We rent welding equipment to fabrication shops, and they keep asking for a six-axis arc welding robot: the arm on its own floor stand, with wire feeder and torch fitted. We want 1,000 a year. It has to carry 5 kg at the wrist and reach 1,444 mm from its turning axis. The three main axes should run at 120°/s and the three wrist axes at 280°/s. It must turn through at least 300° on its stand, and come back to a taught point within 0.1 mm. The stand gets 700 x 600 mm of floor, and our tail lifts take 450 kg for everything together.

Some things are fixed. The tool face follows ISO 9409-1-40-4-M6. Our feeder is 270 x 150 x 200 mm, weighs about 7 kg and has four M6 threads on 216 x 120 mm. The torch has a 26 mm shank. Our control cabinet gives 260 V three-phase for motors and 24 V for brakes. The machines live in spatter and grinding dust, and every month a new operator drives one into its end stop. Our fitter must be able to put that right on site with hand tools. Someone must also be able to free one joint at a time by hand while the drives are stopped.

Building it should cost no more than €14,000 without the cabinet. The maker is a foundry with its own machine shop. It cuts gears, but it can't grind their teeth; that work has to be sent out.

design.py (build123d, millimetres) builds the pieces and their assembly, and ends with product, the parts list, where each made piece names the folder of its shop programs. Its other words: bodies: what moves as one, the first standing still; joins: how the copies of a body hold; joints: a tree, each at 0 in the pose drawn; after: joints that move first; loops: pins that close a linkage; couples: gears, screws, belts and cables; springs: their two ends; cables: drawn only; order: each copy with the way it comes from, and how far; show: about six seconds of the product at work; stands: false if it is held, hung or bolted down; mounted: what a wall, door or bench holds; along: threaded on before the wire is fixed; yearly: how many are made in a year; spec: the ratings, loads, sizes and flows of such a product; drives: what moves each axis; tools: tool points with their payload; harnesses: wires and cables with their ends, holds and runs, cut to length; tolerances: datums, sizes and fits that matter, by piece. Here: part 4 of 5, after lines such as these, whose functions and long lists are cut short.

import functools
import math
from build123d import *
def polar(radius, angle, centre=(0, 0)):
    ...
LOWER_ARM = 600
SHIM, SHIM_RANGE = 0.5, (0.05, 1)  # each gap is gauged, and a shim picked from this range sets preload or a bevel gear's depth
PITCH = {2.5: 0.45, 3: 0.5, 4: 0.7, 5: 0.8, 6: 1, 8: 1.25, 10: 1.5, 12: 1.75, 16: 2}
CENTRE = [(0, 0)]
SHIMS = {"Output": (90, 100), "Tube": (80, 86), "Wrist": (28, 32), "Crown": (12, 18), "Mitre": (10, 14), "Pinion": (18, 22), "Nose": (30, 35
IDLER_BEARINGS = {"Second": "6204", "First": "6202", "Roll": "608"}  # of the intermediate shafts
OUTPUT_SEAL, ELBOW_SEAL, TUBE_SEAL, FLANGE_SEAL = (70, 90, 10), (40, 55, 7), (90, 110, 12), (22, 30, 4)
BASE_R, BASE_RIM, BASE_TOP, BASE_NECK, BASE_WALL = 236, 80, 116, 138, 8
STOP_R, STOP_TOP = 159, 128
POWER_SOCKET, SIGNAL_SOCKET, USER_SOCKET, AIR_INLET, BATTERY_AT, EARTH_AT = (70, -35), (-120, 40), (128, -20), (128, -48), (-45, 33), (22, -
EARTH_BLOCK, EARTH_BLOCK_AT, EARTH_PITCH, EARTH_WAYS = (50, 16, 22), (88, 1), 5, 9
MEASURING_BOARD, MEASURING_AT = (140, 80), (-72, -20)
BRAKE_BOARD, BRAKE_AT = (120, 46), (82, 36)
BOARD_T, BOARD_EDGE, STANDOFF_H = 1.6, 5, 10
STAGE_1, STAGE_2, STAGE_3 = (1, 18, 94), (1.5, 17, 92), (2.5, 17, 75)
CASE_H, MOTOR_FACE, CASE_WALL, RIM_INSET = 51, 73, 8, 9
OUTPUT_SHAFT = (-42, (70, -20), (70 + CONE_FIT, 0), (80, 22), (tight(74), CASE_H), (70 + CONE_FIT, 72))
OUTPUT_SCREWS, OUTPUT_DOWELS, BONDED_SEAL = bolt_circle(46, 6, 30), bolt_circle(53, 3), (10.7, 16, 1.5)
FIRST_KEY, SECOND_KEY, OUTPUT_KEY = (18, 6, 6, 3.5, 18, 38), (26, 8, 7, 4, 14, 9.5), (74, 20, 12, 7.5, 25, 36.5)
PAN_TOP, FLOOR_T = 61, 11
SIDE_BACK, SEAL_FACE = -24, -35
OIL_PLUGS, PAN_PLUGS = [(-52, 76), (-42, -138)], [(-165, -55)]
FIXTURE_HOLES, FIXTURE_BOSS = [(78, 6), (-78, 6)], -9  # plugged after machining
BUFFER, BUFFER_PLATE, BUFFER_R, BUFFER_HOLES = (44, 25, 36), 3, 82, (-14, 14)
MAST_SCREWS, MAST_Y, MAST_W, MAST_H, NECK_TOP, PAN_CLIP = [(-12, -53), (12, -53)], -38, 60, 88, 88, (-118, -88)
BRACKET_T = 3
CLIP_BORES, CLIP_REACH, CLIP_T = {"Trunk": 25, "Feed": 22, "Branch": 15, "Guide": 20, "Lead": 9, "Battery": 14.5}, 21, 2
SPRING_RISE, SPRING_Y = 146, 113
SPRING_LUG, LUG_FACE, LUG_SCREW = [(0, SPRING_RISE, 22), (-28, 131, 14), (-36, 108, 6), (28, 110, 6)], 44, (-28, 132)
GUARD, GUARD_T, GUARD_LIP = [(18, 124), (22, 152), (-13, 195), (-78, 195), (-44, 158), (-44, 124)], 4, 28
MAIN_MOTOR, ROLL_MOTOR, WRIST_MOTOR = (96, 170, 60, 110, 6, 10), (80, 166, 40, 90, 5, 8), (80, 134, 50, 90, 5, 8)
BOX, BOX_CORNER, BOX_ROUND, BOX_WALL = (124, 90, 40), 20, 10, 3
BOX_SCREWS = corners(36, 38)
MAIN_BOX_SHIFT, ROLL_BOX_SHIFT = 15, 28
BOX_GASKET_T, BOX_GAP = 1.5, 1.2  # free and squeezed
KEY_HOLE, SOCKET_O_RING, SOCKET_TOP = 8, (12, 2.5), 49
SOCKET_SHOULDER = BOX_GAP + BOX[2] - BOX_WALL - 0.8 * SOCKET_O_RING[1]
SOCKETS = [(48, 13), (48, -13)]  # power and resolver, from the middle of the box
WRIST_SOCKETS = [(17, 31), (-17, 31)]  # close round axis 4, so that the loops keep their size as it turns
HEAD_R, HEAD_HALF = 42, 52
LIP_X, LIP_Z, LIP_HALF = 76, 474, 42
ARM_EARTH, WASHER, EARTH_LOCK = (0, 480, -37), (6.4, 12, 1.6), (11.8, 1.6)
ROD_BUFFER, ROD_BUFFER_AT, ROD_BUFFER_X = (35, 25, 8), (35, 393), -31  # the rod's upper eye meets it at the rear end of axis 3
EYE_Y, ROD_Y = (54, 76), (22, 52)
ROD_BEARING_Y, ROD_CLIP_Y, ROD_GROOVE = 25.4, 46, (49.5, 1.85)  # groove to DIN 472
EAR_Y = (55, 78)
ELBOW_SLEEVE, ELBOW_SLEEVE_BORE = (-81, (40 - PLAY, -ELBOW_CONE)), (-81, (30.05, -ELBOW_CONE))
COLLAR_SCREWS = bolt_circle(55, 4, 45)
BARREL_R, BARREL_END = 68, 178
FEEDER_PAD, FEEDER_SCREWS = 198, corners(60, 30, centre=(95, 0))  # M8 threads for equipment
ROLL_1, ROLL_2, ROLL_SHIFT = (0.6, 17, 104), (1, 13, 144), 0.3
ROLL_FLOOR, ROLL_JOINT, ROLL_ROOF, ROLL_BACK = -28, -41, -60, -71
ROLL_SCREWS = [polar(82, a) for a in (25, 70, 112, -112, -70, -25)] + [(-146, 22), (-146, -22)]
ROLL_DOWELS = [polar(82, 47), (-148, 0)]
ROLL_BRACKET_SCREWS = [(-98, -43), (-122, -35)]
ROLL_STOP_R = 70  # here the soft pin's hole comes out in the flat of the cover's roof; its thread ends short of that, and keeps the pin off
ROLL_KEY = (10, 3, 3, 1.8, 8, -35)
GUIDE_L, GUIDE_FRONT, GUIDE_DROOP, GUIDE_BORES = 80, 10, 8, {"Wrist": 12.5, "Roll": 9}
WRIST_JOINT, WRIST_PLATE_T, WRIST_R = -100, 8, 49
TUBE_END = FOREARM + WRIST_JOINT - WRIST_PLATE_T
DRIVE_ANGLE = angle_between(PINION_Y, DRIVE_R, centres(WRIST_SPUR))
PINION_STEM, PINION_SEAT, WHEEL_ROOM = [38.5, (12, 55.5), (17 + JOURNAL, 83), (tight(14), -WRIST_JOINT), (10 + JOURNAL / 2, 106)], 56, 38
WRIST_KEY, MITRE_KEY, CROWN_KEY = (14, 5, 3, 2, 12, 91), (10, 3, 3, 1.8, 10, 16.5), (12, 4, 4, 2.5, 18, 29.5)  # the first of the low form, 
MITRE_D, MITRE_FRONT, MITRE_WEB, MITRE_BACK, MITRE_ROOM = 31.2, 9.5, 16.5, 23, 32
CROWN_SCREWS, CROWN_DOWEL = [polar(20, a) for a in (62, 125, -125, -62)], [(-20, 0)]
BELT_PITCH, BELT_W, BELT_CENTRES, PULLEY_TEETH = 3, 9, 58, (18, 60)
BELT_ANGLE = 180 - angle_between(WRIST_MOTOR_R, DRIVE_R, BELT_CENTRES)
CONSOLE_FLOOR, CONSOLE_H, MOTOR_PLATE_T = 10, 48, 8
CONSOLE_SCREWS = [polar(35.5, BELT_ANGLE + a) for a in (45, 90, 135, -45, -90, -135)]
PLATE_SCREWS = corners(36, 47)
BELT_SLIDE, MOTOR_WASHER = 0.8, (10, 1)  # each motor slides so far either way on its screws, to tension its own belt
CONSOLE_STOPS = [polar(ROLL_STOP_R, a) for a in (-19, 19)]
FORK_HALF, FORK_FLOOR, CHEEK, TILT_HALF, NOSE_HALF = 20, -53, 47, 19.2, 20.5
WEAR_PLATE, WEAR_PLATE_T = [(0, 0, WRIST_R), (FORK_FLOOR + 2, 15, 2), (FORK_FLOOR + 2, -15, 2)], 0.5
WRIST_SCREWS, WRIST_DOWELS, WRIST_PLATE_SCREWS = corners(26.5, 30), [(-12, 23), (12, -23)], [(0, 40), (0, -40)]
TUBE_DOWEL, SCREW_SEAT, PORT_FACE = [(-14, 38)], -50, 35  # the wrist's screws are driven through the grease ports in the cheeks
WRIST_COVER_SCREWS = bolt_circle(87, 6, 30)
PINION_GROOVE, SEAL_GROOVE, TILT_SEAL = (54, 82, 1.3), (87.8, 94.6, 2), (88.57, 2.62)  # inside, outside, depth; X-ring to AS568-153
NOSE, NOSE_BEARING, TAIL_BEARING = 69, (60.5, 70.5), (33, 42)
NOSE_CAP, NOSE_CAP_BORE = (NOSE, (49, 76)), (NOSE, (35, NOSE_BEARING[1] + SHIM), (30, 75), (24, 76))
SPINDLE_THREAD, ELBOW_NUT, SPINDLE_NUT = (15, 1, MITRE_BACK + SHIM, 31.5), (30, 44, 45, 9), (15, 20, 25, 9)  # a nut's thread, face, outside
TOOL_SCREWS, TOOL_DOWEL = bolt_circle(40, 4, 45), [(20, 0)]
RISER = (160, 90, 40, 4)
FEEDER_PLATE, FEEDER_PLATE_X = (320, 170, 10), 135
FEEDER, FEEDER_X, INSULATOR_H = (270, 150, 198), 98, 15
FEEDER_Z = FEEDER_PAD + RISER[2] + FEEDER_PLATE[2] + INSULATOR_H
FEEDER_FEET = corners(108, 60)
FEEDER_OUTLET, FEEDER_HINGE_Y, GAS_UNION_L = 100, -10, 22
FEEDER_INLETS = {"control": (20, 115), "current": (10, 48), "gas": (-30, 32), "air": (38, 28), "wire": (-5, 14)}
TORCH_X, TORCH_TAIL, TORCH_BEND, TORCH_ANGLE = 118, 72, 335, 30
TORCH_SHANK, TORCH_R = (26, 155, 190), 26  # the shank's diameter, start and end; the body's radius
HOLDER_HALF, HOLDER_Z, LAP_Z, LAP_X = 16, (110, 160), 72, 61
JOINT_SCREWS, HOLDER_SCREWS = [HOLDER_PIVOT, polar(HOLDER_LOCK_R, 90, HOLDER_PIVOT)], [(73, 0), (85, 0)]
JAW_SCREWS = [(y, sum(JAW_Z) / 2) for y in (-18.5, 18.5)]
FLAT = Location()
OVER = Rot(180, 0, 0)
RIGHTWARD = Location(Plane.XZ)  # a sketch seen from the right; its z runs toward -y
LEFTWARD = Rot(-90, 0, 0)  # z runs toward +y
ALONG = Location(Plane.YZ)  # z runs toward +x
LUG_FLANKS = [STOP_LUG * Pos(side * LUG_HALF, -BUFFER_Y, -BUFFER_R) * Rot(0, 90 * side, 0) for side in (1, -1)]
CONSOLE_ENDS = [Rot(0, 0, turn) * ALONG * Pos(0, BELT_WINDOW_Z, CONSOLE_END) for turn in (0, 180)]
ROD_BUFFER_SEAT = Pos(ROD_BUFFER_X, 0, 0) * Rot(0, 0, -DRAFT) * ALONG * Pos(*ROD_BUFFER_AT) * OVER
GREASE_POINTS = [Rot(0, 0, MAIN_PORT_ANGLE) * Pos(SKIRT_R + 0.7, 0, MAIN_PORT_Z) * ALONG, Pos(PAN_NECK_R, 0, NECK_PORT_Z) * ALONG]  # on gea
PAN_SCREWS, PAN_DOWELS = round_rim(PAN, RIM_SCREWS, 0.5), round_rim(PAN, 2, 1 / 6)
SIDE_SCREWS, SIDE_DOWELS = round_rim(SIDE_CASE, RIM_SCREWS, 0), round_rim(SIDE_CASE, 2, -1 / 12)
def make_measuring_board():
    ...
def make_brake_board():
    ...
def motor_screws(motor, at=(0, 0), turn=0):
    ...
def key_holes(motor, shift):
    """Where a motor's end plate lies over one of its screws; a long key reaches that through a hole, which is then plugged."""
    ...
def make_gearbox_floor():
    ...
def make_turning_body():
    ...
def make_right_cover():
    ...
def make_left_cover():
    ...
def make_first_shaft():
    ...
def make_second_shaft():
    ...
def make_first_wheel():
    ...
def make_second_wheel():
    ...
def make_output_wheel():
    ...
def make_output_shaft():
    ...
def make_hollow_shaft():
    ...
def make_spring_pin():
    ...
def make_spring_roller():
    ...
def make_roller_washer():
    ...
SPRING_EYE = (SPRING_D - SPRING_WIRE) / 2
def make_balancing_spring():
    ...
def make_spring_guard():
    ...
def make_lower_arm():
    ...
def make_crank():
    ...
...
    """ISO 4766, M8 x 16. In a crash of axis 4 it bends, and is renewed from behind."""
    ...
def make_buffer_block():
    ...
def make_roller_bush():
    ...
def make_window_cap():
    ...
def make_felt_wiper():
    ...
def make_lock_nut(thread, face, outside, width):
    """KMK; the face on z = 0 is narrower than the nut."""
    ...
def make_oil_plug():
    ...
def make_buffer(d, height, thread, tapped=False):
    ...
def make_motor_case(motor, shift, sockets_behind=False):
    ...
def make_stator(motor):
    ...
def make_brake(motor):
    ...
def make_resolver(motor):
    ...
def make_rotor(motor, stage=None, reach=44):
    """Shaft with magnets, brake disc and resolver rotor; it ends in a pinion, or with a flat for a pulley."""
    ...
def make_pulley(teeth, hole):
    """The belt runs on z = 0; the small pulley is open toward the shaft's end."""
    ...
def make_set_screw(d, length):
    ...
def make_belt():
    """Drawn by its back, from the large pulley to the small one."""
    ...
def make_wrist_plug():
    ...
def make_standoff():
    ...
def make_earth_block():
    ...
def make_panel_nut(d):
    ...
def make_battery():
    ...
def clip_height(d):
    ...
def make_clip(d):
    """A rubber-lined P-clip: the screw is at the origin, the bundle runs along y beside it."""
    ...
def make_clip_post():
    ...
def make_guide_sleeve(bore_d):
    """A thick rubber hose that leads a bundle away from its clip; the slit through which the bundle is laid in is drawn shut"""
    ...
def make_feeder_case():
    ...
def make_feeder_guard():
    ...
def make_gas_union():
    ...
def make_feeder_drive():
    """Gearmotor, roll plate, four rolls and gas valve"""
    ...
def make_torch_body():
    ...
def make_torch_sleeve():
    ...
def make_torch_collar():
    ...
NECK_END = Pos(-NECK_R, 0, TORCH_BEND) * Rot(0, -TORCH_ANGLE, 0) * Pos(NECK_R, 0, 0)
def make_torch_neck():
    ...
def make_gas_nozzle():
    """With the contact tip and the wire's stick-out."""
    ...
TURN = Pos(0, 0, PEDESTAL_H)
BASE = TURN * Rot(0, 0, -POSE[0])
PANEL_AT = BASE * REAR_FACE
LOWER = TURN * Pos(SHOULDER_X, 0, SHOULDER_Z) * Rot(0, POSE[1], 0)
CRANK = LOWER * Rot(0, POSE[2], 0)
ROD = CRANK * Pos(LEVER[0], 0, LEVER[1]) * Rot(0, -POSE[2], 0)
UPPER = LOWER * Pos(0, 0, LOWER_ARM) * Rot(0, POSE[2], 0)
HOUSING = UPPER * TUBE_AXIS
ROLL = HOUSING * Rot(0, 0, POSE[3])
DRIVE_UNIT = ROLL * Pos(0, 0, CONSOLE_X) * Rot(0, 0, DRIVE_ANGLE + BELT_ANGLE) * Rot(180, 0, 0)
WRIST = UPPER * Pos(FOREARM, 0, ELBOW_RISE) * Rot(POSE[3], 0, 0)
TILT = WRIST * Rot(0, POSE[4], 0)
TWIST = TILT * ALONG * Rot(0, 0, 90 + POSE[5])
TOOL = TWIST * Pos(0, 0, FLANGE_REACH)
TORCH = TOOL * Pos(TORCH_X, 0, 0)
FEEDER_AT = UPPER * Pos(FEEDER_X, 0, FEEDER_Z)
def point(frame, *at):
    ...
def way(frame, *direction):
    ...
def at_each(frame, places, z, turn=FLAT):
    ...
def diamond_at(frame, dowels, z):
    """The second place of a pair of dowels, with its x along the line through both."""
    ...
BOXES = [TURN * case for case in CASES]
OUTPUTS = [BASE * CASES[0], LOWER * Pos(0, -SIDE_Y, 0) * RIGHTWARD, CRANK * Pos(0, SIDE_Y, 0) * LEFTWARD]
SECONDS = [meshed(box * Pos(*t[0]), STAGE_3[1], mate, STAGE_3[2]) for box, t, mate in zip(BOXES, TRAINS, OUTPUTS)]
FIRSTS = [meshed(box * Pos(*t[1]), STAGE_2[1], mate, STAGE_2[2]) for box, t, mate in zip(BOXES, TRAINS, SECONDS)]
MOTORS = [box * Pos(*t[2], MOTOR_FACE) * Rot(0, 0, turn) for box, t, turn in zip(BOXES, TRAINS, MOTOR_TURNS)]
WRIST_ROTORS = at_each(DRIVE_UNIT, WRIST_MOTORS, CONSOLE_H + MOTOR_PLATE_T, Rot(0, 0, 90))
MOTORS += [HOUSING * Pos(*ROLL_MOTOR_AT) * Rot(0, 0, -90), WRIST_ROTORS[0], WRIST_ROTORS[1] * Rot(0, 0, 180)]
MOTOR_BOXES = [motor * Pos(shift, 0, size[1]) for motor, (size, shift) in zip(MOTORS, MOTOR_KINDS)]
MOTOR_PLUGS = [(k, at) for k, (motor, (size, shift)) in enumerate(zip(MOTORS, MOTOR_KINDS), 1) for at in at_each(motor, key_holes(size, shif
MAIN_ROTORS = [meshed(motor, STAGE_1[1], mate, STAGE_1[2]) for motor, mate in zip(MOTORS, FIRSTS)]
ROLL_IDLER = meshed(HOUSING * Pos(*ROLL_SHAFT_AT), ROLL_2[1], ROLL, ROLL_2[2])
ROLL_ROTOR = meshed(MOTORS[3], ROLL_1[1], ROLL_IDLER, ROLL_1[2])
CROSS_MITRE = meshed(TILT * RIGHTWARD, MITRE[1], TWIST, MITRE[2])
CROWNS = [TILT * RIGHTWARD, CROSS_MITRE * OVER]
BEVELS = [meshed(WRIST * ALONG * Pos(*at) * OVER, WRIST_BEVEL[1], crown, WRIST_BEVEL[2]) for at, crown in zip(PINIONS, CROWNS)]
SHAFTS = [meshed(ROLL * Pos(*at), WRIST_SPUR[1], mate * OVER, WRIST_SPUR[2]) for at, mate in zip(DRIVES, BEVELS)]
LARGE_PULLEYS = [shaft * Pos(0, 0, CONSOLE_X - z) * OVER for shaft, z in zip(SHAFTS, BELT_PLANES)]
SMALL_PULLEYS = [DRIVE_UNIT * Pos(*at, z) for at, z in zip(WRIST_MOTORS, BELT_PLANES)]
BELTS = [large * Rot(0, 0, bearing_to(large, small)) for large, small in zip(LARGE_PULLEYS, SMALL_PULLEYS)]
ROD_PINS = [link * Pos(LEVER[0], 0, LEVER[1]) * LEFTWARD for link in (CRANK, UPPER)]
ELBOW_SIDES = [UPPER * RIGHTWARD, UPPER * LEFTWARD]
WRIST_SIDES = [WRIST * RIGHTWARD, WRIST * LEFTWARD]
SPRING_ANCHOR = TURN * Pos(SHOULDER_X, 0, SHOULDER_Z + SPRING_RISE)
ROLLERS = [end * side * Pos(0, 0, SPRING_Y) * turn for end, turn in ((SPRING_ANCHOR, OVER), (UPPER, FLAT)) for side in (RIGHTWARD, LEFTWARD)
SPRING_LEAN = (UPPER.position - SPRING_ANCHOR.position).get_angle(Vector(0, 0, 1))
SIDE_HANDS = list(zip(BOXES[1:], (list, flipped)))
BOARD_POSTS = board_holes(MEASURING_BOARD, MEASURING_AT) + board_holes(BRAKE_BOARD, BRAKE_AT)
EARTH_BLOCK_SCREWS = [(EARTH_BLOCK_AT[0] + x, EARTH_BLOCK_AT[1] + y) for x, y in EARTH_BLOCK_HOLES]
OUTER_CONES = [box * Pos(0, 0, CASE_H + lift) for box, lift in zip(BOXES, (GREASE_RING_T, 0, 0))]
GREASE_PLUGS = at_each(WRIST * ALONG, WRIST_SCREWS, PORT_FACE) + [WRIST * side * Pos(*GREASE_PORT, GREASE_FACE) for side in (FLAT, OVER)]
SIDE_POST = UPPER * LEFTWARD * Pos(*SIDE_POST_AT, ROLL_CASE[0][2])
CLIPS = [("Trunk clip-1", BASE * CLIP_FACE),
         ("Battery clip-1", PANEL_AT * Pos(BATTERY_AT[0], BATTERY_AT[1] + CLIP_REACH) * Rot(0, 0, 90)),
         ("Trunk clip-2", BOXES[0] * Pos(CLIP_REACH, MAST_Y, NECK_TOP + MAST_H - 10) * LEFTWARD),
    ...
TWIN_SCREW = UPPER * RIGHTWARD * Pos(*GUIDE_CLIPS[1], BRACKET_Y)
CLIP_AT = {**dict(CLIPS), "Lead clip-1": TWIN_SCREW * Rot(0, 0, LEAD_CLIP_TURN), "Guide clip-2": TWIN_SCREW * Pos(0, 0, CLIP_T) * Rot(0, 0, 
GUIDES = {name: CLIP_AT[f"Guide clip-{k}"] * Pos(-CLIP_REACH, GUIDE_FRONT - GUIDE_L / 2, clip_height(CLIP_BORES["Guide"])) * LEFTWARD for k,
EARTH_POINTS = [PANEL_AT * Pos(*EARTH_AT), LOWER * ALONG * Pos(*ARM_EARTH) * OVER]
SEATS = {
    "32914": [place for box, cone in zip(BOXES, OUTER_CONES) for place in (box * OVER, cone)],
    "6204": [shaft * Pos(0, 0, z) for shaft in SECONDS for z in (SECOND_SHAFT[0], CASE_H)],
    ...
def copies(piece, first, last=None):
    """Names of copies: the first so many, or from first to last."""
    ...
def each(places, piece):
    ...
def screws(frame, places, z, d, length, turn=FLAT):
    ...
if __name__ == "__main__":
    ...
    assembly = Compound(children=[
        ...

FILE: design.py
        *each(at_each(PANEL_AT, [SIGNAL_SOCKET, USER_SOCKET], 0), make_panel_nut(16)),  # Socket nut
        PANEL_AT * Pos(*AIR_INLET) * make_panel_nut(12),  # Air inlet nut-1
        *each(EARTH_POINTS, make_washer()),  # Earth washer
        *each([at * Pos(0, 0, WASHER[2]) for at in EARTH_POINTS], make_washer_screw(6, 12, EARTH_LOCK)),  # Earth screw
        PANEL_AT * Pos(*EARTH_BLOCK_AT) * make_earth_block(),  # Earth block-1
        *screws(PANEL_AT, EARTH_BLOCK_SCREWS, 3, 3, 6),  # Earth block screw
        BOXES[0] * Pos(0, 0, NECK_TOP) * make_cable_mast(),  # Cable mast-1
        UPPER * make_cable_bracket(),  # Cable bracket-1
        *screws(BOXES[0], MAST_SCREWS, NECK_TOP + BRACKET_T, 6, 12) + screws(HOUSING, ROLL_BRACKET_SCREWS, ROLL_BACK - BRACKET_T, 6, 12, OVER) + screws(TWIN_SCREW, CENTRE, 2 * CLIP_T, 6, 12),  # Bracket screw
        *each([at for name, at in CLIPS if "Trunk" in name], make_clip(CLIP_BORES["Trunk"])),  # Trunk clip
        *each([at for name, at in CLIPS if "Feed" in name], make_clip(CLIP_BORES["Feed"])),  # Feed clip
        *each([at for name, at in CLIPS if "Branch" in name], make_clip(CLIP_BORES["Branch"])),  # Branch clip

        *each([at for name, at in CLIP_AT.items() if "Guide" in name], make_clip(CLIP_BORES["Guide"])),  # Guide clip
        SIDE_POST * make_clip_post(),  # Clip post-1
        CLIP_AT["Lead clip-1"] * make_clip(CLIP_BORES["Lead"]),  # Lead clip-1
        GUIDES["Wrist"] * make_guide_sleeve(GUIDE_BORES["Wrist"]),  # Wrist guide-1
        GUIDES["Roll"] * make_guide_sleeve(GUIDE_BORES["Roll"]),  # Roll guide-1
        CLIPS[1][1] * make_clip(CLIP_BORES["Battery"]),  # Battery clip-1
        *each([at * Pos(0, 0, CLIP_T) for _, at in CLIPS], make_screw(6, 10)),  # Clip screw
        *each(at_each(PANEL_AT, BOARD_POSTS, 0), make_standoff()),  # Standoff
        PANEL_AT * Pos(*MEASURING_AT, STANDOFF_H) * make_measuring_board(),  # Measuring board-1
        PANEL_AT * Pos(*BRAKE_AT, STANDOFF_H) * make_brake_board(),  # Brake board-1
        *screws(PANEL_AT, BOARD_POSTS, STANDOFF_H + BOARD_T, 3, 6),  # Board screw
        PANEL_AT * Pos(*BATTERY_AT, clip_height(14.5)) * ALONG * make_battery(),  # Battery-1
        BOXES[0] * make_gearbox_floor(),  # Gearbox floor-1
        TURN * Pos(0, 0, BASE_TOP) * make_v_ring(),  # Main seal-1
        *screws(BOXES[0], PAN_SCREWS, 1 - FLOOR_T, 8, 25, OVER),  # Floor screw
        BOXES[0] * Pos(STOP_R, 0, 0) * make_stop_pin(),  # Stop pin-1
        TURN * make_turning_body(),  # Turning body-1
        *each([BOXES[0] * Pos(*PAN_DOWELS[0], -10)] + [box * Pos(*hand(SIDE_DOWELS)[0], CASE_H - 10) for box, hand in SIDE_HANDS], make_dowel(8, 20)),  # Case dowel
        *each([diamond_at(BOXES[0], PAN_DOWELS, 0) * OVER] + [diamond_at(box, hand(SIDE_DOWELS), CASE_H) for box, hand in SIDE_HANDS], make_diamond_pin(8, 20)),  # Case diamond pin
        BOXES[1] * make_right_cover(),  # Right cover-1
        BOXES[2] * make_left_cover(),  # Left cover-1
        *[screw for box, hand in SIDE_HANDS for screw in screws(box, hand(SIDE_SCREWS), CASE_H + 12, 8, 25)],  # Cover screw
        *each(at_each(BOXES[0], PAN_PLUGS, PAN_TOP + 4) + [p for box, hand in SIDE_HANDS for p in at_each(box, hand(OIL_PLUGS), MOTOR_FACE)], make_oil_plug()),  # Oil plug
        OUTPUTS[0] * make_hollow_shaft(),  # Hollow shaft-1
        *each(OUTPUTS[1:], make_output_shaft()),  # Output shaft
        *[screw for shaft in OUTPUTS[1:] for screw in screws(shaft, OUTPUT_SCREWS, OUTPUT_SHAFT[-1][1] + BONDED_SEAL[2], 10, 130)],  # Output screw
        *each([at for shaft in OUTPUTS[1:] for at in at_each(shaft, OUTPUT_SCREWS, OUTPUT_SHAFT[-1][1])], make_bonded_seal()),  # Bonded seal
        *each([at for shaft in OUTPUTS[1:] for at in at_each(shaft, OUTPUT_DOWELS, OUTPUT_SHAFT[0] - 15)], make_dowel(10, 30)),  # Output dowel
        *each([cone * Pos(0, 0, 20) for cone in OUTER_CONES], make_shim(SHIMS["Output"])),  # Output shim
        OUTPUTS[0] * Pos(0, 0, CASE_H) * make_grease_ring(),  # Grease ring-1
        *each([BOXES[0] * at for at in GREASE_POINTS], make_grease_nipple_nipple()),  # Grease nipple
        *each(OUTPUTS, make_output_wheel()),  # Output wheel
        *each(OUTPUTS, make_key(OUTPUT_KEY)),  # Output key
        *each([box * Pos(0, 0, -32) for box in BOXES] + [BOXES[0] * Pos(0, 0, CASE_H + 32) * OVER], make_seal(OUTPUT_SEAL)),  # Output seal
        *each(SECONDS, make_second_shaft()),  # Second shaft
        *each(SECONDS, make_second_wheel()),  # Second wheel
        *each(SECONDS, make_key(SECOND_KEY)),  # Second key
        *each(FIRSTS, make_first_shaft()),  # First shaft
        *each(FIRSTS, make_first_wheel()),  # First wheel
        *each(FIRSTS, make_key(FIRST_KEY)),  # First key
        *each(MOTORS[:3], make_motor_case(MAIN_MOTOR, MAIN_BOX_SHIFT)),  # Main motor
        *each(MOTORS[:3], make_stator(MAIN_MOTOR)),  # Main motor stator
        *each(MAIN_ROTORS, make_rotor(MAIN_MOTOR, STAGE_1, 37)),  # Main motor rotor
        *each(MOTORS[:3], make_brake(MAIN_MOTOR)),  # Main motor brake
        *each(MOTORS[:3], make_resolver(MAIN_MOTOR)),  # Main motor resolver
        *each([motor * Pos(0, 0, -0.8) for motor in MOTORS[:3]], make_o_ring(MAIN_MOTOR[2], 2)),  # Main motor O-ring
        *[screw for motor in MOTORS[:3] for screw in screws(motor, motor_screws(MAIN_MOTOR), MAIN_MOTOR[5], 6, 20)],  # Main motor screw
        *each([at for _, at in MOTOR_PLUGS], make_set_screw(KEY_HOLE, 8)),  # Motor plug
        *each(MOTOR_BOXES, make_box_gasket()),  # Box gasket
        *each([at for box in MOTOR_BOXES[4:] for at in at_each(box, WRIST_SOCKETS, SOCKET_SHOULDER + 0.4 * SOCKET_O_RING[1])], make_o_ring(*SOCKET_O_RING)),  # Socket O-ring
        *each([box * Pos(0, 0, BOX_GAP) for box in MOTOR_BOXES[:4]], make_motor_box()),  # Motor box
        *each([box * Pos(0, 0, BOX_GAP) for box in MOTOR_BOXES[4:]], make_socket_box()),  # Socket box
        *[screw for box in MOTOR_BOXES for screw in screws(box, BOX_SCREWS, BOX_GAP + BOX_WALL, 4, 10)],  # Box screw
        *[screw for side in LUG_FLANKS for screw in screws(LOWER * side, [(x, 0) for x in BUFFER_HOLES], BUFFER_PLATE, 5, 12)],  # Stop screw
        *each([LOWER * side for side in LUG_FLANKS], make_buffer_block()),  # Shoulder buffer
        *each([at for box, hand in SIDE_HANDS for at in at_each(box, hand(FIXTURE_HOLES), SEAL_FACE, OVER)], make_set_screw(8, 10)),  # Sealing screw
        *each([box * Pos(*hand([(0, SPRING_RISE)])[0]) for box, hand in SIDE_HANDS], make_spring_pin()),  # Spring pin
        BOXES[1] * Pos(0, 0, LUG_FACE) * make_spring_guard(),  # Spring guard-1
        *screws(BOXES[1], [LUG_SCREW], LUG_FACE + GUARD_T, 8, 16),  # Guard screw
        *each(ROLLERS, make_spring_roller()),  # Spring roller
        *each(ROLLERS, make_roller_bush()),  # Roller bush
        *each([roller * Pos(0, 0, 7) for roller in ROLLERS], make_roller_washer()),  # Roller washer
        *each([roller * Pos(0, 0, 10) for roller in ROLLERS], make_screw(8, 16)),  # Roller screw
        *each([SPRING_ANCHOR * Pos(0, y, 0) * Rot(0, SPRING_LEAN, 0) * Pos(0, 0, -SPRING_EYE) for y in (-SPRING_Y, SPRING_Y)], make_balancing_spring()),  # Balancing spring
        LOWER * make_lower_arm(),  # Lower arm-1
        LOWER * ALONG * Pos(0, LIP_Z, LIP_X) * make_buffer(25, 6, 6),  # Elbow buffer-1
        LOWER * ROD_BUFFER_SEAT * make_buffer(*ROD_BUFFER),  # Rod buffer-1
        CRANK * make_crank(),  # Crank-1
        ROD * make_parallel_rod(),  # Parallel rod-1
        *each(ROD_PINS, make_rod_pin()),  # Rod pin
        *each(ROD_PINS, make_rod_spacer()),  # Rod spacer
        *each([ROD * Pos(0, ROD_CLIP_Y, z) * LEFTWARD for z in (0, LOWER_ARM)], make_bore_circlip()),  # Bore circlip
        *each([pin * Pos(0, 0, EYE_Y[1]) for pin in ROD_PINS], make_circlip(19)),  # Circlip
        UPPER * make_elbow_housing(),  # Elbow housing-1
        ELBOW_SIDES[1] * make_elbow_shaft(),  # Elbow shaft-1
        ELBOW_SIDES[1] * make_elbow_sleeve(),  # Elbow sleeve-1
        ELBOW_SIDES[0] * Pos(0, 0, -ELBOW_SLEEVE[0]) * make_lock_nut(*ELBOW_NUT),  # Lock nut-1
        *screws(ELBOW_SIDES[1], COLLAR_SCREWS, EAR_Y[1] + 6, 6, 16),  # Collar screw
        *each([side * Pos(0, 0, HEAD_HALF - 0.5) * OVER for side in ELBOW_SIDES], make_seal(ELBOW_SEAL)),  # Elbow seal
        HOUSING * make_roll_cover(),  # Roll cover-1
        *screws(HOUSING, ROLL_SCREWS, ROLL_JOINT - 22, 5, 30, OVER),  # Roll cover screw
        *each(at_each(HOUSING, ROLL_DOWELS[:1], ROLL_JOINT - 6) + at_each(WRIST * ALONG, WRIST_DOWELS, WRIST_JOINT - 6) + at_each(CROWNS[0], CROWN_DOWEL, TILT_HALF - 6) + at_each(ROLL, TUBE_DOWEL, TUBE_END - 6), make_dowel(4, 12)),  # Dowel
        diamond_at(HOUSING, ROLL_DOWELS, ROLL_JOINT) * OVER * make_diamond_pin(4, 12),  # Roll diamond pin-1
        HOUSING * Pos(*polar(-ROLL_STOP_R, DRIVE_ANGLE + BELT_ANGLE), ROLL_BACK - 8) * OVER * make_roll_stop_pin(),  # Roll stop pin-1
        *each(at_each(DRIVE_UNIT, CONSOLE_STOPS, -5), make_dowel(8, 18)),  # Roll stop
        *each([HOUSING * Pos(0, 0, BARREL_END) * OVER, HOUSING * Pos(0, 0, ROLL_ROOF - TUBE_SEAL[2])], make_seal(TUBE_SEAL)),  # Tube seal
        ROLL_IDLER * make_roll_shaft(),  # Roll shaft-1
        ROLL_IDLER * make_roll_wheel(),  # Roll wheel-1
        ROLL_IDLER * make_key(ROLL_KEY),  # Roll key-1
        MOTORS[3] * make_motor_case(ROLL_MOTOR, ROLL_BOX_SHIFT),  # Roll motor-1
        MOTORS[3] * make_stator(ROLL_MOTOR),  # Roll motor stator-1
        ROLL_ROTOR * make_rotor(ROLL_MOTOR, ROLL_1, 41),  # Roll motor rotor-1
        MOTORS[3] * make_brake(ROLL_MOTOR),  # Roll motor brake-1
        MOTORS[3] * make_resolver(ROLL_MOTOR),  # Roll motor resolver-1
        *screws(MOTORS[3], motor_screws(ROLL_MOTOR), ROLL_MOTOR[5], 5, 20),  # Small motor screw
        ROLL * make_arm_tube(),  # Arm tube-1
        ROLL * make_wear_ring(),  # Wear ring-1
        ROLL * Pos(0, 0, ROLL_FLOOR) * make_shim(SHIMS["Tube"]),  # Tube shim-1
        ROLL * make_roll_gear(),  # Roll gear-1
        DRIVE_UNIT * make_belt_console(),  # Belt console-1
        *screws(DRIVE_UNIT, CONSOLE_SCREWS, CONSOLE_FLOOR - 4.5, 5, 70),  # Console screw
        *each([DRIVE_UNIT * end for end in CONSOLE_ENDS], make_window_cap()),  # Window cap
        DRIVE_UNIT * Pos(0, 0, CONSOLE_H) * make_motor_plate(),  # Motor plate-1
        *screws(DRIVE_UNIT, PLATE_SCREWS, CONSOLE_H + MOTOR_PLATE_T, 5, 16),  # Motor plate screw
        *each(MOTORS[4:], make_motor_case(WRIST_MOTOR, 0, True)),  # Wrist motor
        *each(MOTORS[4:], make_stator(WRIST_MOTOR)),  # Wrist motor stator
        *each(WRIST_ROTORS, make_rotor(WRIST_MOTOR)),  # Wrist motor rotor
        *each(MOTORS[4:], make_brake(WRIST_MOTOR)),  # Wrist motor brake
        *each(MOTORS[4:], make_resolver(WRIST_MOTOR)),  # Wrist motor resolver
        *each([at for motor in MOTORS[4:] for at in at_each(motor, motor_screws(WRIST_MOTOR), WRIST_MOTOR[5])], make_washer_screw(5, 18, MOTOR_WASHER)),  # Wrist motor screw
        *each(SMALL_PULLEYS, make_pulley(PULLEY_TEETH[0], 8)),  # Small pulley
        *each(LARGE_PULLEYS, make_pulley(PULLEY_TEETH[1], 10)),  # Large pulley
        *each([p * ALONG * Pos(0, 10, 8.5) for p in SMALL_PULLEYS] + [p * ALONG * Pos(0, 10, 9.5) for p in LARGE_PULLEYS], make_set_screw(4, 5)),  # Set screw
        *each(BELTS, make_belt()),  # Belt
        *each(SHAFTS, make_drive_shaft()),  # Drive shaft
        WRIST * make_wrist_housing(),  # Wrist housing-1
        *each([side * Pos(0, 0, FORK_HALF - WEAR_PLATE_T) for side in WRIST_SIDES], make_wear_plate()),  # Wear plate
        WRIST * ALONG * Pos(0, 0, FORK_FLOOR) * make_felt_wiper(),  # Felt wiper-1
        WRIST * ALONG * make_wrist_plate(),  # Wrist plate-1
        *screws(WRIST * ALONG, WRIST_PLATE_SCREWS, WRIST_JOINT - 3.5, 4, 12, OVER),  # Wrist plate screw
        *screws(WRIST * ALONG, WRIST_SCREWS, SCREW_SEAT, 5, 70),  # Wrist screw
        *each(GREASE_PLUGS, make_set_screw(10, 8)),  # Grease plug
        *each(BEVELS, make_bevel_pinion()),  # Bevel pinion
        *each(BEVELS, make_pinion_spacer()),  # Pinion spacer
        *each([pinion * Pos(0, 0, PINION_STEM[-1][1]) for pinion in BEVELS], make_shim(SHIMS["Pinion"])),  # Pinion shim
        *each(BEVELS, make_wrist_wheel()),  # Wrist wheel
        *each(BEVELS, make_key(WRIST_KEY)),  # Wrist key
        *each(WRIST_SIDES, make_wrist_cover()),  # Wrist cover
        *each([side * Pos(0, 0, 48) for side in WRIST_SIDES], make_shim(SHIMS["Wrist"])),  # Wrist shim
        *each([side * Pos(0, 0, 44) for side in WRIST_SIDES], make_o_ring(77.5, 1.5)),  # Wrist O-ring
        *each(WRIST_SIDES, make_wrist_plug()),  # Wrist plug
        *[screw for side in WRIST_SIDES for screw in screws(side, WRIST_COVER_SCREWS, CHEEK + 2, 3, 8)],  # Wrist cover screw
        TILT * make_tilt_body(),  # Tilt body-1
        *each([crown * Pos(0, 0, TILT_HALF - SEAL_GROOVE[2]) for crown in CROWNS], make_x_ring(*TILT_SEAL)),  # Tilt seal
        CROWNS[0] * make_tilt_crown(),  # Tilt crown-1
        *screws(CROWNS[0], CROWN_SCREWS, TILT_HALF + 14, 4, 20),  # Crown screw
        CROWNS[1] * make_twist_crown(),  # Twist crown-1
        CROWNS[1] * Pos(0, 0, TILT_HALF) * make_shim(SHIMS["Crown"]),  # Crown shim-1
        CROWNS[1] * make_cross_shaft(),  # Cross shaft-1
        CROWNS[1] * make_key(CROWN_KEY),  # Crown key-1
        *each([CROSS_MITRE, TWIST], make_mitre_gear()),  # Mitre gear
        *each([CROSS_MITRE, TWIST], make_key(MITRE_KEY)),  # Mitre key
        *each([CROSS_MITRE * Pos(0, 0, MITRE_BORE[0] - SHIM), TWIST * Pos(0, 0, MITRE_BACK), CROSS_MITRE * Pos(0, 0, MITRE_BACK)], make_shim(SHIMS["Mitre"])),  # Mitre shim
        TILT * ALONG * make_nose_cap(),  # Nose cap-1
        *screws(TILT * ALONG, TOOL_SCREWS, NOSE + 4, 2.5, 10),  # Nose screw
        TILT * ALONG * Pos(0, 0, NOSE_CAP_BORE[2][1]) * OVER * make_seal(FLANGE_SEAL),  # Flange seal-1
        TWIST * make_tool_flange(),  # Tool flange-1
        TILT * ALONG * Pos(0, 0, NOSE_BEARING[1]) * make_shim(SHIMS["Nose"]),  # Nose shim-1
        TWIST * make_inner_spacer(),  # Inner spacer-1
        TILT * ALONG * make_outer_spacer(),  # Outer spacer-1
        TWIST * Pos(0, 0, TAIL_BEARING[0]) * OVER * make_lock_nut(*SPINDLE_NUT),  # Spindle nut-1
        *each(SEATS["32914"], make_inner_ring("32914")),  # Bearing 32914 inner ring
        *each(SEATS["32914"], make_outer_ring("32914")),  # Bearing 32914 outer ring
        *each(SEATS["6204"], make_inner_ring("6204")),  # Bearing 6204 inner ring
        *each(SEATS["6204"], make_outer_ring("6204")),  # Bearing 6204 outer ring
        *each(SEATS["6202"], make_inner_ring("6202")),  # Bearing 6202 inner ring
        *each(SEATS["6202"], make_outer_ring("6202")),  # Bearing 6202 outer ring
        *each(SEATS["6010"], make_inner_ring("6010")),  # Bearing 6010 inner ring
        *each(SEATS["6010"], make_outer_ring("6010")),  # Bearing 6010 outer ring
        *each(SEATS["3204"], make_inner_ring("3204")),  # Bearing 3204 inner ring
        *each(SEATS["3204"], make_outer_ring("3204")),  # Bearing 3204 outer ring
        *each(SEATS["32006"], make_inner_ring("32006")),  # Bearing 32006 inner ring
        *each(SEATS["32006"], make_outer_ring("32006")),  # Bearing 32006 outer ring
        *each(SEATS["71816"], make_inner_ring("71816")),  # Bearing 71816 inner ring
        *each(SEATS["71816"], make_outer_ring("71816")),  # Bearing 71816 outer ring
        *each(SEATS["71817"], make_inner_ring("71817")),  # Bearing 71817 inner ring
        *each(SEATS["71817"], make_outer_ring("71817")),  # Bearing 71817 outer ring
        *each(SEATS["608"], make_inner_ring("608")),  # Bearing 608 inner ring
        *each(SEATS["608"], make_outer_ring("608")),  # Bearing 608 outer ring
        *each(SEATS["6900"], make_inner_ring("6900")),  # Bearing 6900 inner ring
        *each(SEATS["6900"], make_outer_ring("6900")),  # Bearing 6900 outer ring
        *each(SEATS["6800"], make_inner_ring("6800")),  # Bearing 6800 inner ring
        *each(SEATS["6800"], make_outer_ring("6800")),  # Bearing 6800 outer ring
        *each(SEATS["686"], make_inner_ring("686")),  # Bearing 686 inner ring
        *each(SEATS["686"], make_outer_ring("686")),  # Bearing 686 outer ring
        *each(SEATS["6804"], make_inner_ring("6804")),  # Bearing 6804 inner ring
        *each(SEATS["6804"], make_outer_ring("6804")),  # Bearing 6804 outer ring
        *each(SEATS["6802"], make_inner_ring("6802")),  # Bearing 6802 inner ring
        *each(SEATS["6802"], make_outer_ring("6802")),  # Bearing 6802 outer ring
        *each(SEATS["6003"], make_inner_ring("6003")),  # Bearing 6003 inner ring
        *each(SEATS["6003"], make_outer_ring("6003")),  # Bearing 6003 outer ring
        *each(SEATS["7002"], make_inner_ring("7002")),  # Bearing 7002 inner ring
        *each(SEATS["7002"], make_outer_ring("7002")),  # Bearing 7002 outer ring
        *each(SEATS["7003"], make_inner_ring("7003")),  # Bearing 7003 inner ring
        *each(SEATS["7003"], make_outer_ring("7003")),  # Bearing 7003 outer ring
        TOOL * make_torch_arm(),  # Torch arm-1
        *each(at_each(TOOL, TOOL_DOWEL, -6), make_dowel(6, 14)),  # Tool dowel
        *screws(TOOL, TOOL_SCREWS, 12, 6, 20),  # Tool screw
        TOOL * make_torch_holder(),  # Torch holder-1
        *each(at_each(TOOL * RIGHTWARD, JOINT_SCREWS, -HOLDER_HALF, OVER), make_washer()),  # Joint washer

        *screws(TOOL * RIGHTWARD, JOINT_SCREWS, -HOLDER_HALF - WASHER[2], 6, 30, OVER),  # Joint screw
        TOOL * make_torch_insulator(),  # Torch insulator-1
        *screws(TOOL, HOLDER_SCREWS, HOLDER_Z[0], 6, 65, OVER),  # Holder screw
        *each([TORCH * Rot(0, 0, 180), TORCH], make_torch_jaw()),  # Torch jaw
        *screws(TORCH * ALONG, JAW_SCREWS, TORCH_R, 6, 70),  # Torch screw
        TORCH * make_torch_body(),  # Torch body-1
        TORCH * make_torch_sleeve(),  # Torch sleeve-1
        TORCH * make_torch_collar(),  # Torch collar-1
        TORCH * make_torch_neck(),  # Torch neck-1
        TORCH * NECK_END * make_gas_nozzle(),  # Gas nozzle-1
        UPPER * Pos(95, 0, FEEDER_PAD + RISER[2] / 2) * make_feeder_riser(),  # Feeder riser-1
        *each(at_each(UPPER, FEEDER_SCREWS, FEEDER_PAD), make_riser_spacer()),  # Riser spacer
        UPPER * Pos(0, 0, FEEDER_PAD + RISER[2]) * make_feeder_plate(),  # Feeder plate-1
        *screws(UPPER, FEEDER_SCREWS, FEEDER_Z - INSULATOR_H, 8, 65),  # Feeder plate screw
        *each(at_each(FEEDER_AT, FEEDER_FEET, 0, OVER), make_buffer(25, INSULATOR_H, 6, True)),  # Feeder insulator
        *screws(FEEDER_AT, FEEDER_FEET, -INSULATOR_H - FEEDER_PLATE[2], 6, 16, OVER),  # Insulator screw
        FEEDER_AT * make_feeder_case(),  # Feeder case-1
        FEEDER_AT * make_feeder_guard(),  # Feeder guard-1
        FEEDER_AT * Pos(-FEEDER[0] / 2 - 14, *FEEDER_INLETS["gas"]) * ALONG * OVER * make_gas_union(),  # Gas union-1
        FEEDER_AT * make_feeder_drive(),  # Feeder drive-1
    ])


# ---------------------------------------------------------------- wiring

# The nets of each plug, from pin 1 on
SERIAL_NETS = ["+24V", "SDI_P", "SDO_P", "PTC0", "GND", "SDI_N", "SDO_N", "PTC6"]
BATTERY_NETS = ["BAT", "GND"]
RESOLVER_PAIRS = [[("EXC_P", "EXC_N"), (f"X{k}_P", f"X{k}_N"), (f"Y{k}_P", f"Y{k}_N"), (f"PTC{k - 1}", f"PTC{k}")] for k in range(1, 7)]
RESOLVER_NETS = [[net for row in zip(*pairs) for net in (*row, "SCREEN")] for pairs in RESOLVER_PAIRS]  # a twisted pair lies across the plug's two rows
STANDING_NETS = ["+24VF"]
RELEASE_NETS = ["RELEASE", "RELEASE", "GND", "GND"]
BRAKE_NETS = [f"BRAKE{k}" for k in range(1, 7)] + ["GND"] * 6
FEEDER_NETS = [("FEED_P", 1.9), ("FEED_P", 1.9), ("FEED_N", 1.9), ("FEED_N", 1.9), ("GAS", 0.3), ("AIR", 0.3), ("CRASH", 0.01), ("COMMON", 0.6)]  # with their amps
CORE_COLOURS = ("white", "brown", "green", "yellow", "grey", "pink", "blue", "red")
COIL = [(145 - 7 * k, 145 - 40 * k) for k in range(8)]  # radius and angle


def wire_end(on, by, frame, at, out, row=(0, 1, 0), **more):
    return {"on": on, "by": by, "at": point(frame, *at), "out": way(frame, *out), "row": way(frame, *row), **more}


def panel_end(socket, by, at, **more):
    return wire_end("Connector plate-1", by, PANEL_AT, (*at, 12), (0, 0, 1), drawn=socket, fitted_in_place=True, **more)


def feeder_end(inlet, by, **more):
    return wire_end("Feeder case-1", by, FEEDER_AT, (-FEEDER[0] / 2 - 14, *FEEDER_INLETS[inlet]), (-1, 0, 0), **more)


def motor_ends(k):
    """The power and the resolver plug of a motor."""
    motor = (copies("Main motor", 3) + ["Roll motor-1"] + copies("Wrist motor", 2))[k - 1]
    sockets, z, sense = (SOCKETS, -18, -1) if k < 5 else (WRIST_SOCKETS, SOCKET_TOP, 1)
    return {f"{name} {k}": wire_end(motor, by, MOTOR_BOXES[k - 1], (*at, z), (0, 0, sense), keyed="by length and label")
            for name, by, at in zip(("power", "resolver"), ("M12 power 6", "M12 12"), sockets)}


def clipped(name):
    frame = CLIP_AT[name]
    return {"by": name, "at": point(frame, -CLIP_REACH, 0, clip_height(CLIP_BORES[name.split()[0]])), "along": way(frame, 0, 1, 0), "after": name}


def guided(k, name):
    return {"by": f"{name} guide-1", "at": point(GUIDES[name]), "along": way(GUIDES[name]), "after": f"@guide {k}"}


def led(frame, *places):
    return [point(frame, *at) for at in places]


def motor_runs(k, start, length, places):
    return [{"via": [start, length, *places, f"power {k}"], "cover": "sleeve"}, [start, length, *places, f"resolver {k}"]]


def motor_wires(k):
    size, amps, plug = ("1 mm2 flex", 4.5, f"power {k}") if k < 4 else ("0.5 mm2 flex", 1.5, f"power {k}")
    return [*[[f"M{k}{phase}", f"cabinet.{3 * k - 2 + n}", f"{plug}.{n + 1}", f"{size} {colour}", amps] for n, (phase, colour) in enumerate(zip("UVW", ("brown", "black", "grey")))],
            ["PE", f"earth block.{k}", f"{plug}.PE", f"{size} green-yellow"],
            [f"BRAKE{k}", f"brakes.{k}", f"{plug}.4", "0.5 mm2 flex red", 0.5], ["GND", f"brakes.{k + 6}", f"{plug}.5", "0.5 mm2 flex blue", 0.5]]


def resolver_cable(k):
    """Four twisted pairs; the screen is clamped in the shell of the motor's plug, and its drain wire runs from pin 9 there to the board's earthed copper."""
    cores = [[net, str(n + 1 + 5 * row), str(2 * n + row + 1), CORE_COLOURS[2 * n + row], 0.05] for n, pair in enumerate(RESOLVER_PAIRS[k - 1]) for row, net in enumerate(pair)]
    return {"kind": "4x2x0.14 screened twisted pair robot cable", "d": 5.4, "from": f"input {k}", "to": f"resolver {k}", "cores": [*cores, ["SCREEN", "5", "9", "black", 0]]}


def signal_cable(size, d, start, finish, nets):
    cores = [[net, str(pin), str(pin), colour, amps] for pin, ((net, amps), colour) in enumerate(zip(nets, CORE_COLOURS), 1)]
    return {"kind": size + " screened robot cable", "d": d, "from": start, "to": finish, "cores": cores}


# The cabinet is left out; everything comes in at the connector plate.
# Drives: six inverters, 260 V three-phase, on pins 1 to 18 of the power socket; motors 1 to 3 take 4.5 A (limited to 7.5 A) by 1 mm2, motors 4 to 6 1.5 A by 0.5 mm2.
# Earth: from the power socket's leading PE contact to the earth block; from there a wire to the PE contact of each motor's plug (5 + PE), and so to its link,
# one to the connector plate on the base, and one to the lower arm. Torch and feeder are insulated from the robot.
# A ring terminal lies between its plain washer and the screw's lock washer, which is drawn down on the plain one
# Brakes: 24 V, 2.3 A, through the stop chain's two contactors to pins 25 and 26 and the brake board (fuse 4 A), and on to pin 4 of each motor's power plug; pin 5 returns to the earthed 0 V on pins 27 and 28.
# The power cable carries no standing voltage. That for release by hand comes from the measuring board by a lead of its own (fuse 1 A, too little for six brakes), and returns to the same 0 V;
# it reaches a brake only while both the enabling button and that axis's button are held, and the axis's relay then parts this brake from the others.
# Measuring: 24 V, 0.4 A, and 0.5 A more for a brake released by hand, by the first signal socket to the measuring board (fuse 1.1 A), which excites and reads the resolvers by a screened cable each;
# the screens are earthed through its standoffs. The 3.6 V cell keeps the turn counts, behind a fuse and two diodes. The motors' thermistors lie in series through the same cables.
# The cabinet's stop chain cuts the supply of the drives and of the brakes.
# Feeder: 24 V, 3.8 A, with gas valve and collision sensor, by the second signal socket; air by the inlet; welding current and gas by lines of their own from the supply, over the turning body.
ROBOT_HARNESS = {
    "name": "Robot harness",
    "after": "Insulator screw-4",
    "ends": {
        "cabinet": panel_end("Power socket-1", "heavy-duty 42", POWER_SOCKET, amps=10),
        "user": panel_end("Signal socket-2", "M12 8", USER_SOCKET),
        "air inlet": wire_end("Air inlet-1", "fitting", PANEL_AT, (*AIR_INLET, 12), (0, 0, 1)),
        "earth": wire_end("Earth screw-1", "ring M6", PANEL_AT, (*EARTH_AT, WASHER[2]), (0, -1, 0), (0, 0, 1)),
        "arm earth": wire_end("Earth screw-2", "ring M6", LOWER * ALONG, (*ARM_EARTH[:2], ARM_EARTH[2] - WASHER[2]), (0, -1, 0), (0, 0, -1)),
        "earth block": wire_end("Earth block-1", "ferrule", PANEL_AT, (*EARTH_BLOCK_AT, EARTH_BLOCK[2]), (0, 0, 1), (1, 0, 0), pitch=EARTH_PITCH),
        "release": {"board": "Brake board-1", "ref": "J1"},
        "brakes": {"board": "Brake board-1", "ref": "J2"},
        **{f"input {k}": {"board": "Measuring board-1", "ref": f"J{k}", "keyed": "by length and label"} for k in range(1, 7)},
        **{name: plug for k in range(1, 7) for name, plug in motor_ends(k).items()},
        "control": feeder_end("control", "M12 8"),
        "current": feeder_end("current", "screw"),
        "gas": wire_end("Gas union-1", "fitting", FEEDER_AT, (-FEEDER[0] / 2 - 14 - GAS_UNION_L, *FEEDER_INLETS["gas"]), (-1, 0, 0)),
        "air": feeder_end("air", "fitting"),
        # The welding lead and the gas hose go on to the welding supply and its bottle.
        "supply": {"by": "open", "at": [-200, 760, 560], "out": [-0.4, -0.3, -0.9]},
    },
    "holds": {"base": clipped("Trunk clip-1"), "mast": clipped("Trunk clip-2"), "pan": clipped("Feed clip-1"), "arm": clipped("Branch clip-1"), "elbow": clipped("Branch clip-2"),
              "bracket": clipped("Branch clip-3"), "upper guide": guided(1, "Wrist"), "lower guide": guided(2, "Roll"), "return": clipped("Lead clip-1"),
              "side": clipped("Feed clip-2"), "shoulder": clipped("Feed clip-3"), "fan": {"at": point(UPPER, -125, 160, 205), "along": way(UPPER, -1, -0.1, -0.1)},
              "crossing": {"at": point(TURN, -105, -5, 242), "along": way(TURN, 0.4, 1, 0)},
              "breakout": {"at": point(PANEL_AT, 66, -30, 75), "along": way(PANEL_AT, -0.6, 0, 0.8)}},
    "runs": [
        # In the base, with the slack to lift the connector plate off
        ["cabinet", 65, "breakout"], {"via": ["breakout", 160, "base"], "cover": "sleeve"}, {"via": ["brakes", 250, "base"], "cover": "sleeve"},
        ["cabinet", 95, "release"], ["earth block", 70, "breakout"], ["earth block", 105, "earth"], ["user", 280, "base"], ["air inlet", 270, "base"],
        *[[f"input {k}", length, "base"] for k, length in enumerate((205, 190, 175, 165, 160, 160), 1)],
        # A coil on the tray winds and unwinds with axis 1; then up through it, and to the main motors
        {"via": ["base", 1145, *led(BASE, *[(*polar(r, a), 25) for r, a in COIL], (-28, 0, 55), (0, 0, 125), (0, 0, 245)), "mast"], "cover": "sleeve"},
        *motor_runs(1, "mast", 460, led(TURN, (-40, -25, 385), (-90, -20, 330), (-145, -5, 265), (-212, 40, 262))),
        *motor_runs(2, "mast", 520, led(TURN, (-30, -35, 390), (-90, -70, 360), (-125, -130, 300), (-105, -205, 280), (-50, -235, 280))),
        # What goes to the left side crosses low on the pan, in one sleeve, under the sweep of the crank and the rod
        {"via": ["mast", 340, *led(TURN, (-25, -40, 380), (-75, -70, 365), (-105, -75, 300), (-115, -45, 262)), "crossing"], "cover": "sleeve"},
        *motor_runs(3, "crossing", 330, led(TURN, (-76, 60, 240), (-66, 130, 242), (-50, 205, 262), (-30, 250, 278))),
        # Round the shoulder and the elbow to the wrist's motors. Outside the castings every motor wire lies in a closed, insulating silicone-glass sleeve that bears weld spatter.
        {"via": ["mast", 432, *led(TURN, (15, -22, 445), (120, -18, 550)), "arm", 260, "elbow", 360, *led(LOWER, (-62, 10, 490), (-70, 35, 545)), *led(UPPER, (-62, -30, 22)), "bracket"], "cover": "sleeve"},
        ["elbow", 56, "arm earth"], {"via": ["bracket", 158, *led(UPPER, (-62, -146, 64)), "upper guide"], "cover": "sleeve"},
        {"via": ["bracket", 118, *led(UPPER, (-62, -145, 50)), "lower guide", 275, *led(UPPER, (-215, -153, 35), (-245, -152, -8), (-210, -151, -22), (-140, -150, 2)), "return"], "cover": "sleeve"},
        *motor_runs(4, "return", 205, []),
        *[{"via": ["upper guide", 420, *led(UPPER, (-245, -135, 60), (-290, -100, 14), (-343, -60, -20), (-385, -25, 15), (-400, -5, 80)), f"power {k}"], "cover": "sleeve"} for k in (5, 6)],
        *[["upper guide", 410, *led(UPPER, (-250, -140, 62), (-323, -115, 20), (-384, -90, 18), (-415, -50, 60), (-405, -15, 105)), f"resolver {k}"] for k in (5, 6)],
        # The feeder's lines. A spiral guard binds the gas hose to the welding lead, and keeps both from kinking at the clip as axis 1 turns.
        {"via": ["supply", 1600, [-400, 560, 220], [-490, 260, 110], *led(TURN, (-460, 20, -210), (-390, -50, 60), (-280, -140, 200), (-170, -135, 240)), "pan"], "cover": "red spiral"},
        # They pass behind the left case to its cover, and swing freely from there to the upper arm, outside the crank, the rod and the spring.
        ["pan", 83, "crossing"], {"via": ["crossing", 465, *led(TURN, (-88, 70, 245), (-92, 150, 266), (-70, 220, 320), (25, 232, 400)), "shoulder"], "cover": "sleeve"},
        {"via": ["shoulder", 802, *led(LOWER, (-55, 228, 80), (-35, 218, 260), (5, 200, 450), (-15, 180, 600)), "side", 195, "fan"], "cover": "sleeve"},
        ["fan", 460, *led(UPPER, (-240, 145, 200), (-285, 110, 230), (-263, 75, 280), (-203, 50, 330), (-140, 25, 372)), "control"],
        ["fan", 440, *led(UPPER, (-238, 145, 200), (-278, 110, 230), (-250, 65, 281), (-200, 35, 306), (-120, 12, 311)), "current"],
        ["fan", 762, *led(UPPER, (-300, 152, 175), (-405, 128, 165), (-440, 88, 200), (-398, 40, 255), (-310, 0, 290), (-197, -25, 291)), "gas"],
        ["side", 280, "air"],
    ],
    "wires": [*[wire for k in range(1, 7) for wire in motor_wires(k)],
              *[[net, f"cabinet.{24 + pin}", f"release.{pin}", "0.5 mm2 flex " + colour, 1.2] for pin, (net, colour) in enumerate(zip(RELEASE_NETS, ("red", "red", "blue", "blue")), 1)],
              ["PE", "earth block.7", "arm earth.1", "1 mm2 flex green-yellow"], ["PE", "earth block.8", "earth.1", "2.5 mm2 green-yellow"], ["PE", "cabinet.PE", "earth block.9", "2.5 mm2 green-yellow"]],
    "cables": [*[resolver_cable(k) for k in range(1, 7)],
               signal_cable("8x0.25", 6.2, "user", "control", FEEDER_NETS),
               {"kind": "black flex welding lead H01N2-E", "d": 14, "from": "supply", "to": "current", "amps": 250},
               {"kind": "black PU hose 6x4", "d": 6, "from": "air inlet", "to": "air"}, {"kind": "red PU hose 8x5", "d": 8, "from": "supply", "to": "gas"}],
}
HARNESSES = [
    ROBOT_HARNESS,
    {"name": "Serial link", "after": "Earth screw-1", "ends": {"socket": panel_end("Signal socket-1", "M12 8", SIGNAL_SOCKET), "board": {"board": "Measuring board-1", "ref": "J7", "keyed": "by length and label"}},
     "runs": [{"via": ["socket", 115, "board"], "cover": "twisted"}],
     "wires": [[net, f"socket.{pin}", f"board.{pin}", "0.25 mm2 " + colour, 0.9 if net in ("+24V", "GND") else 0.05] for pin, (net, colour) in enumerate(zip(SERIAL_NETS, CORE_COLOURS), 1)]},
    {"name": "Hand release lead", "after": "Earth screw-1", "ends": {"source": {"board": "Measuring board-1", "ref": "J9"}, "buttons": {"board": "Brake board-1", "ref": "J3"}},
     "runs": [["source", 120, "buttons"]], "wires": [[STANDING_NETS[0], "source.1", "buttons.1", "AWG22 orange", 0.5]]},
    {"name": "Battery lead", "after": "Earth screw-1",
     "ends": {"cell": wire_end("Battery-1", "lead", PANEL_AT, (BATTERY_AT[0] + 25, BATTERY_AT[1], clip_height(CLIP_BORES["Battery"])), (1, 0, 0)), "board": {"board": "Measuring board-1", "ref": "J8"}},
     "runs": [["cell", 105, "board"]],
     "wires": [[net, f"cell.{pin}", f"board.{pin}", "AWG24 " + colour, 0.02] for pin, (net, colour) in enumerate(zip(BATTERY_NETS, ("red", "black")), 1)]},
    # The torch's lead is a hose pack: three fine-stranded conductors share the welding current, and lie loose with the liner, the hoses and
    # the collision sensor's wires in a spatter-proof sleeve, so that each of them twists by itself with axes 4 and 6
    {"name": "Torch cable",
     "ends": {"feeder": wire_end("Feeder case-1", "mould", FEEDER_AT, (FEEDER[0] / 2 + 30, 0, FEEDER_OUTLET), (1, 0, 0)), "torch": wire_end("Torch sleeve-1", "mould", TORCH, (0, 0, TORCH_TAIL), (0, 0, -1))},
     "runs": [{"via": ["feeder", 870, *led(UPPER, (385, 0, 362), (490, -35, 350), (555, -72, 315), (645, -110, 260), (718, -115, 218), (770, -85, 168), (798, -42, 120), (810, 12, 58)), "torch"], "cover": "sleeve"}],
     "wires": [*[["WELD", f"feeder.{pin}", f"torch.{pin}", "25 mm2 silicone flex black", 84] for pin in (1, 2, 3)],
               ["CRASH", "feeder.4", "torch.4", "0.5 mm2 flex white", 0.01], ["COMMON", "feeder.5", "torch.5", "0.5 mm2 flex brown", 0.01]],
     "cables": [{"kind": kind, "d": d, "from": "feeder", "to": "torch"} for kind, d in (("black PU hose 8x5 for gas", 8), ("black PU hose 6x4 for air", 6), ("black PTFE hose 7x3, the wire's liner", 7))]},
]


# ---------------------------------------------------------------- product


def one(*pieces, k=1):
    return [f"{piece}-{k}" for piece in pieces]


def motor_parts(kind, k):
    return one(*(kind + part for part in ("", " stator", " brake", " resolver", " rotor")), k=k)


def motor_plugs(k):
    return [f"Motor plug-{n}" for n, (motor, _) in enumerate(MOTOR_PLUGS, 1) if motor == k]


def rings(number, k):
    return one(f"Bearing {number} inner ring", f"Bearing {number} outer ring", k=k)


def tapped(places, d, start, end, frame=FLAT, male=False, pitch=None):
    return [{"male": male, "d": d, "pitch": pitch or PITCH[d], "from": point(frame, *at, start), "to": point(frame, *at, end)} for at in places]


def made(material, finish, *names):
    return {name: {"folder": name.lower().replace(" ", "_"), "material": material, "finish": finish} for name in names}


def bought(name, material, finish, grams, **more):
    return {"bought": name, "material": material, "finish": finish, "grams": grams, **more}


def servomotor(kind, name, size, shift, grams):
    box = tapped([(x + shift, y) for x, y in BOX_SCREWS], 4, size[1], size[1] - 8) + tapped(key_holes(size, shift), KEY_HOLE, size[1], size[1] - 8, pitch=1)
    shares = {" stator": ("copper", 0.36), " rotor": ("ground steel", 0.2), " brake": ("blackened steel", 0.13), " resolver": ("zinc steel", 0.03)}
    return {kind: bought(name, "aluminium", ORANGE, 0.28 * grams, threads=box), **{kind + part: bought(name, "steel", finish, share * grams) for part, (finish, share) in shares.items()}}


ORANGE, GREY, BLACK, RED = "#ee6a35 paint", "#55504a paint", "#44474b paint", "#d0404c plastic"
GEAR_STEEL = "case-hardening steel 16MnCr5"
SCREWS = {"Base bolt": "M16x60", "Inner ring screw": "M8x40", "Outer ring screw": "M8x30", "Diaphragm screw": "M6x16", "Connector plate screw": "M5x12", "Socket screw": "M4x10",
          "Board screw": "M3x6", "Output screw": "M10x130", "Roller screw": "M8x16", "Collar screw": "M6x16", "Console screw": "M5x70", "Wrist plate screw": "M4x12",
          "Wrist screw": "M5x70", "Crown screw": "M4x20", "Nose screw": "M2.5x10", "Tool screw": "M6x20", "Feeder plate screw": "M8x65",
          "Insulator screw": "M6x16", "Clip screw": "M6x10", "Bracket screw": "M6x12", "Earth block screw": "M3x6", "Stop screw": "M5x12", "Tray screw": "M5x12"}
BRIGHT_SCREWS = {"Joint screw": "M6x30", "Holder screw": "M6x65", "Torch screw": "M6x70"}
PAINTED_SCREWS = {"Floor screw": "M8x25", "Cover screw": "M8x25", "Main motor screw": "M6x20", "Box screw": "M4x10", "Guard screw": "M8x16", "Roll cover screw": "M5x30",
                  "Small motor screw": "M5x20", "Motor plate screw": "M5x16", "Wrist cover screw": "M3x8"}
SPECIAL_BEARINGS = {"32914": ("taper roller bearing", 490), "32006": ("taper roller bearing", 170), "6010": ("sealed ball bearing", 260), "3204": ("sealed double row ball bearing, clearance C3,", 160),
                    "71816": ("angular contact ball bearing", 150), "71817": ("angular contact ball bearing", 270), "6204": ("sealed ball bearing, greased for life,", 106),
                    "6202": ("sealed ball bearing, greased for life,", 45), "7002": ("sealed angular contact ball bearing", 30), "7003": ("sealed angular contact ball bearing", 38)}

# Each bearing's shaft and housing, in the order of its copies
BORNE = {
    "32914": [("Hollow shaft-1", "Gearbox floor-1"), ("Hollow shaft-1", "Turning body-1"), ("Output shaft-1", "Turning body-1"), ("Output shaft-1", "Right cover-1"),
              ("Output shaft-2", "Turning body-1"), ("Output shaft-2", "Left cover-1")],
    "6010": [("Crank-1", "Lower arm-1")],
    "3204": [(pin, "Parallel rod-1") for pin in copies("Rod pin", 2)],
    "32006": [("Elbow shaft-1", "Lower arm-1")] * 2,
    "71816": [("Arm tube-1", "Elbow housing-1")],
    "71817": [("Arm tube-1", "Elbow housing-1")],
    "608": [("Roll shaft-1", "Elbow housing-1"), ("Roll shaft-1", "Roll cover-1")],
    "6900": [(shaft, "Belt console-1") for shaft in copies("Drive shaft", 2)] + [("Cross shaft-1", "Tilt crown-1")] + [(pinion, "Wrist plate-1") for pinion in copies("Bevel pinion", 2)],
    "6003": [(pinion, "Wrist housing-1") for pinion in copies("Bevel pinion", 2)],
    "6800": [(shaft, "Wrist plate-1") for shaft in copies("Drive shaft", 2)],
    "686": [(shaft, "Wrist housing-1") for shaft in copies("Drive shaft", 2)],
    "6804": [("Tilt crown-1", "Wrist cover-1"), ("Twist crown-1", "Wrist cover-2")],
    "6802": [("Cross shaft-1", "Tilt body-1")],
    "7002": [("Tool flange-1", "Tilt body-1")],
    "7003": [("Tool flange-1", "Tilt body-1")],
}
for number, shaft in (("6204", "Second shaft"), ("6202", "First shaft")):
    BORNE[number] = [(f"{shaft}-{k // 2 + 1}", housing) for k, (_, housing) in enumerate(BORNE["32914"])]
# The rings that slide in their seats or on their shafts, and their hosts
SLIDING = [(rings(number, k)[1], housing) for number in IDLER_BEARINGS.values() for k, (_, housing) in enumerate(BORNE[number], 1)]
SLIDING += [(rings("686", k)[0], shaft) for k, (shaft, _) in enumerate(BORNE["686"], 1)]
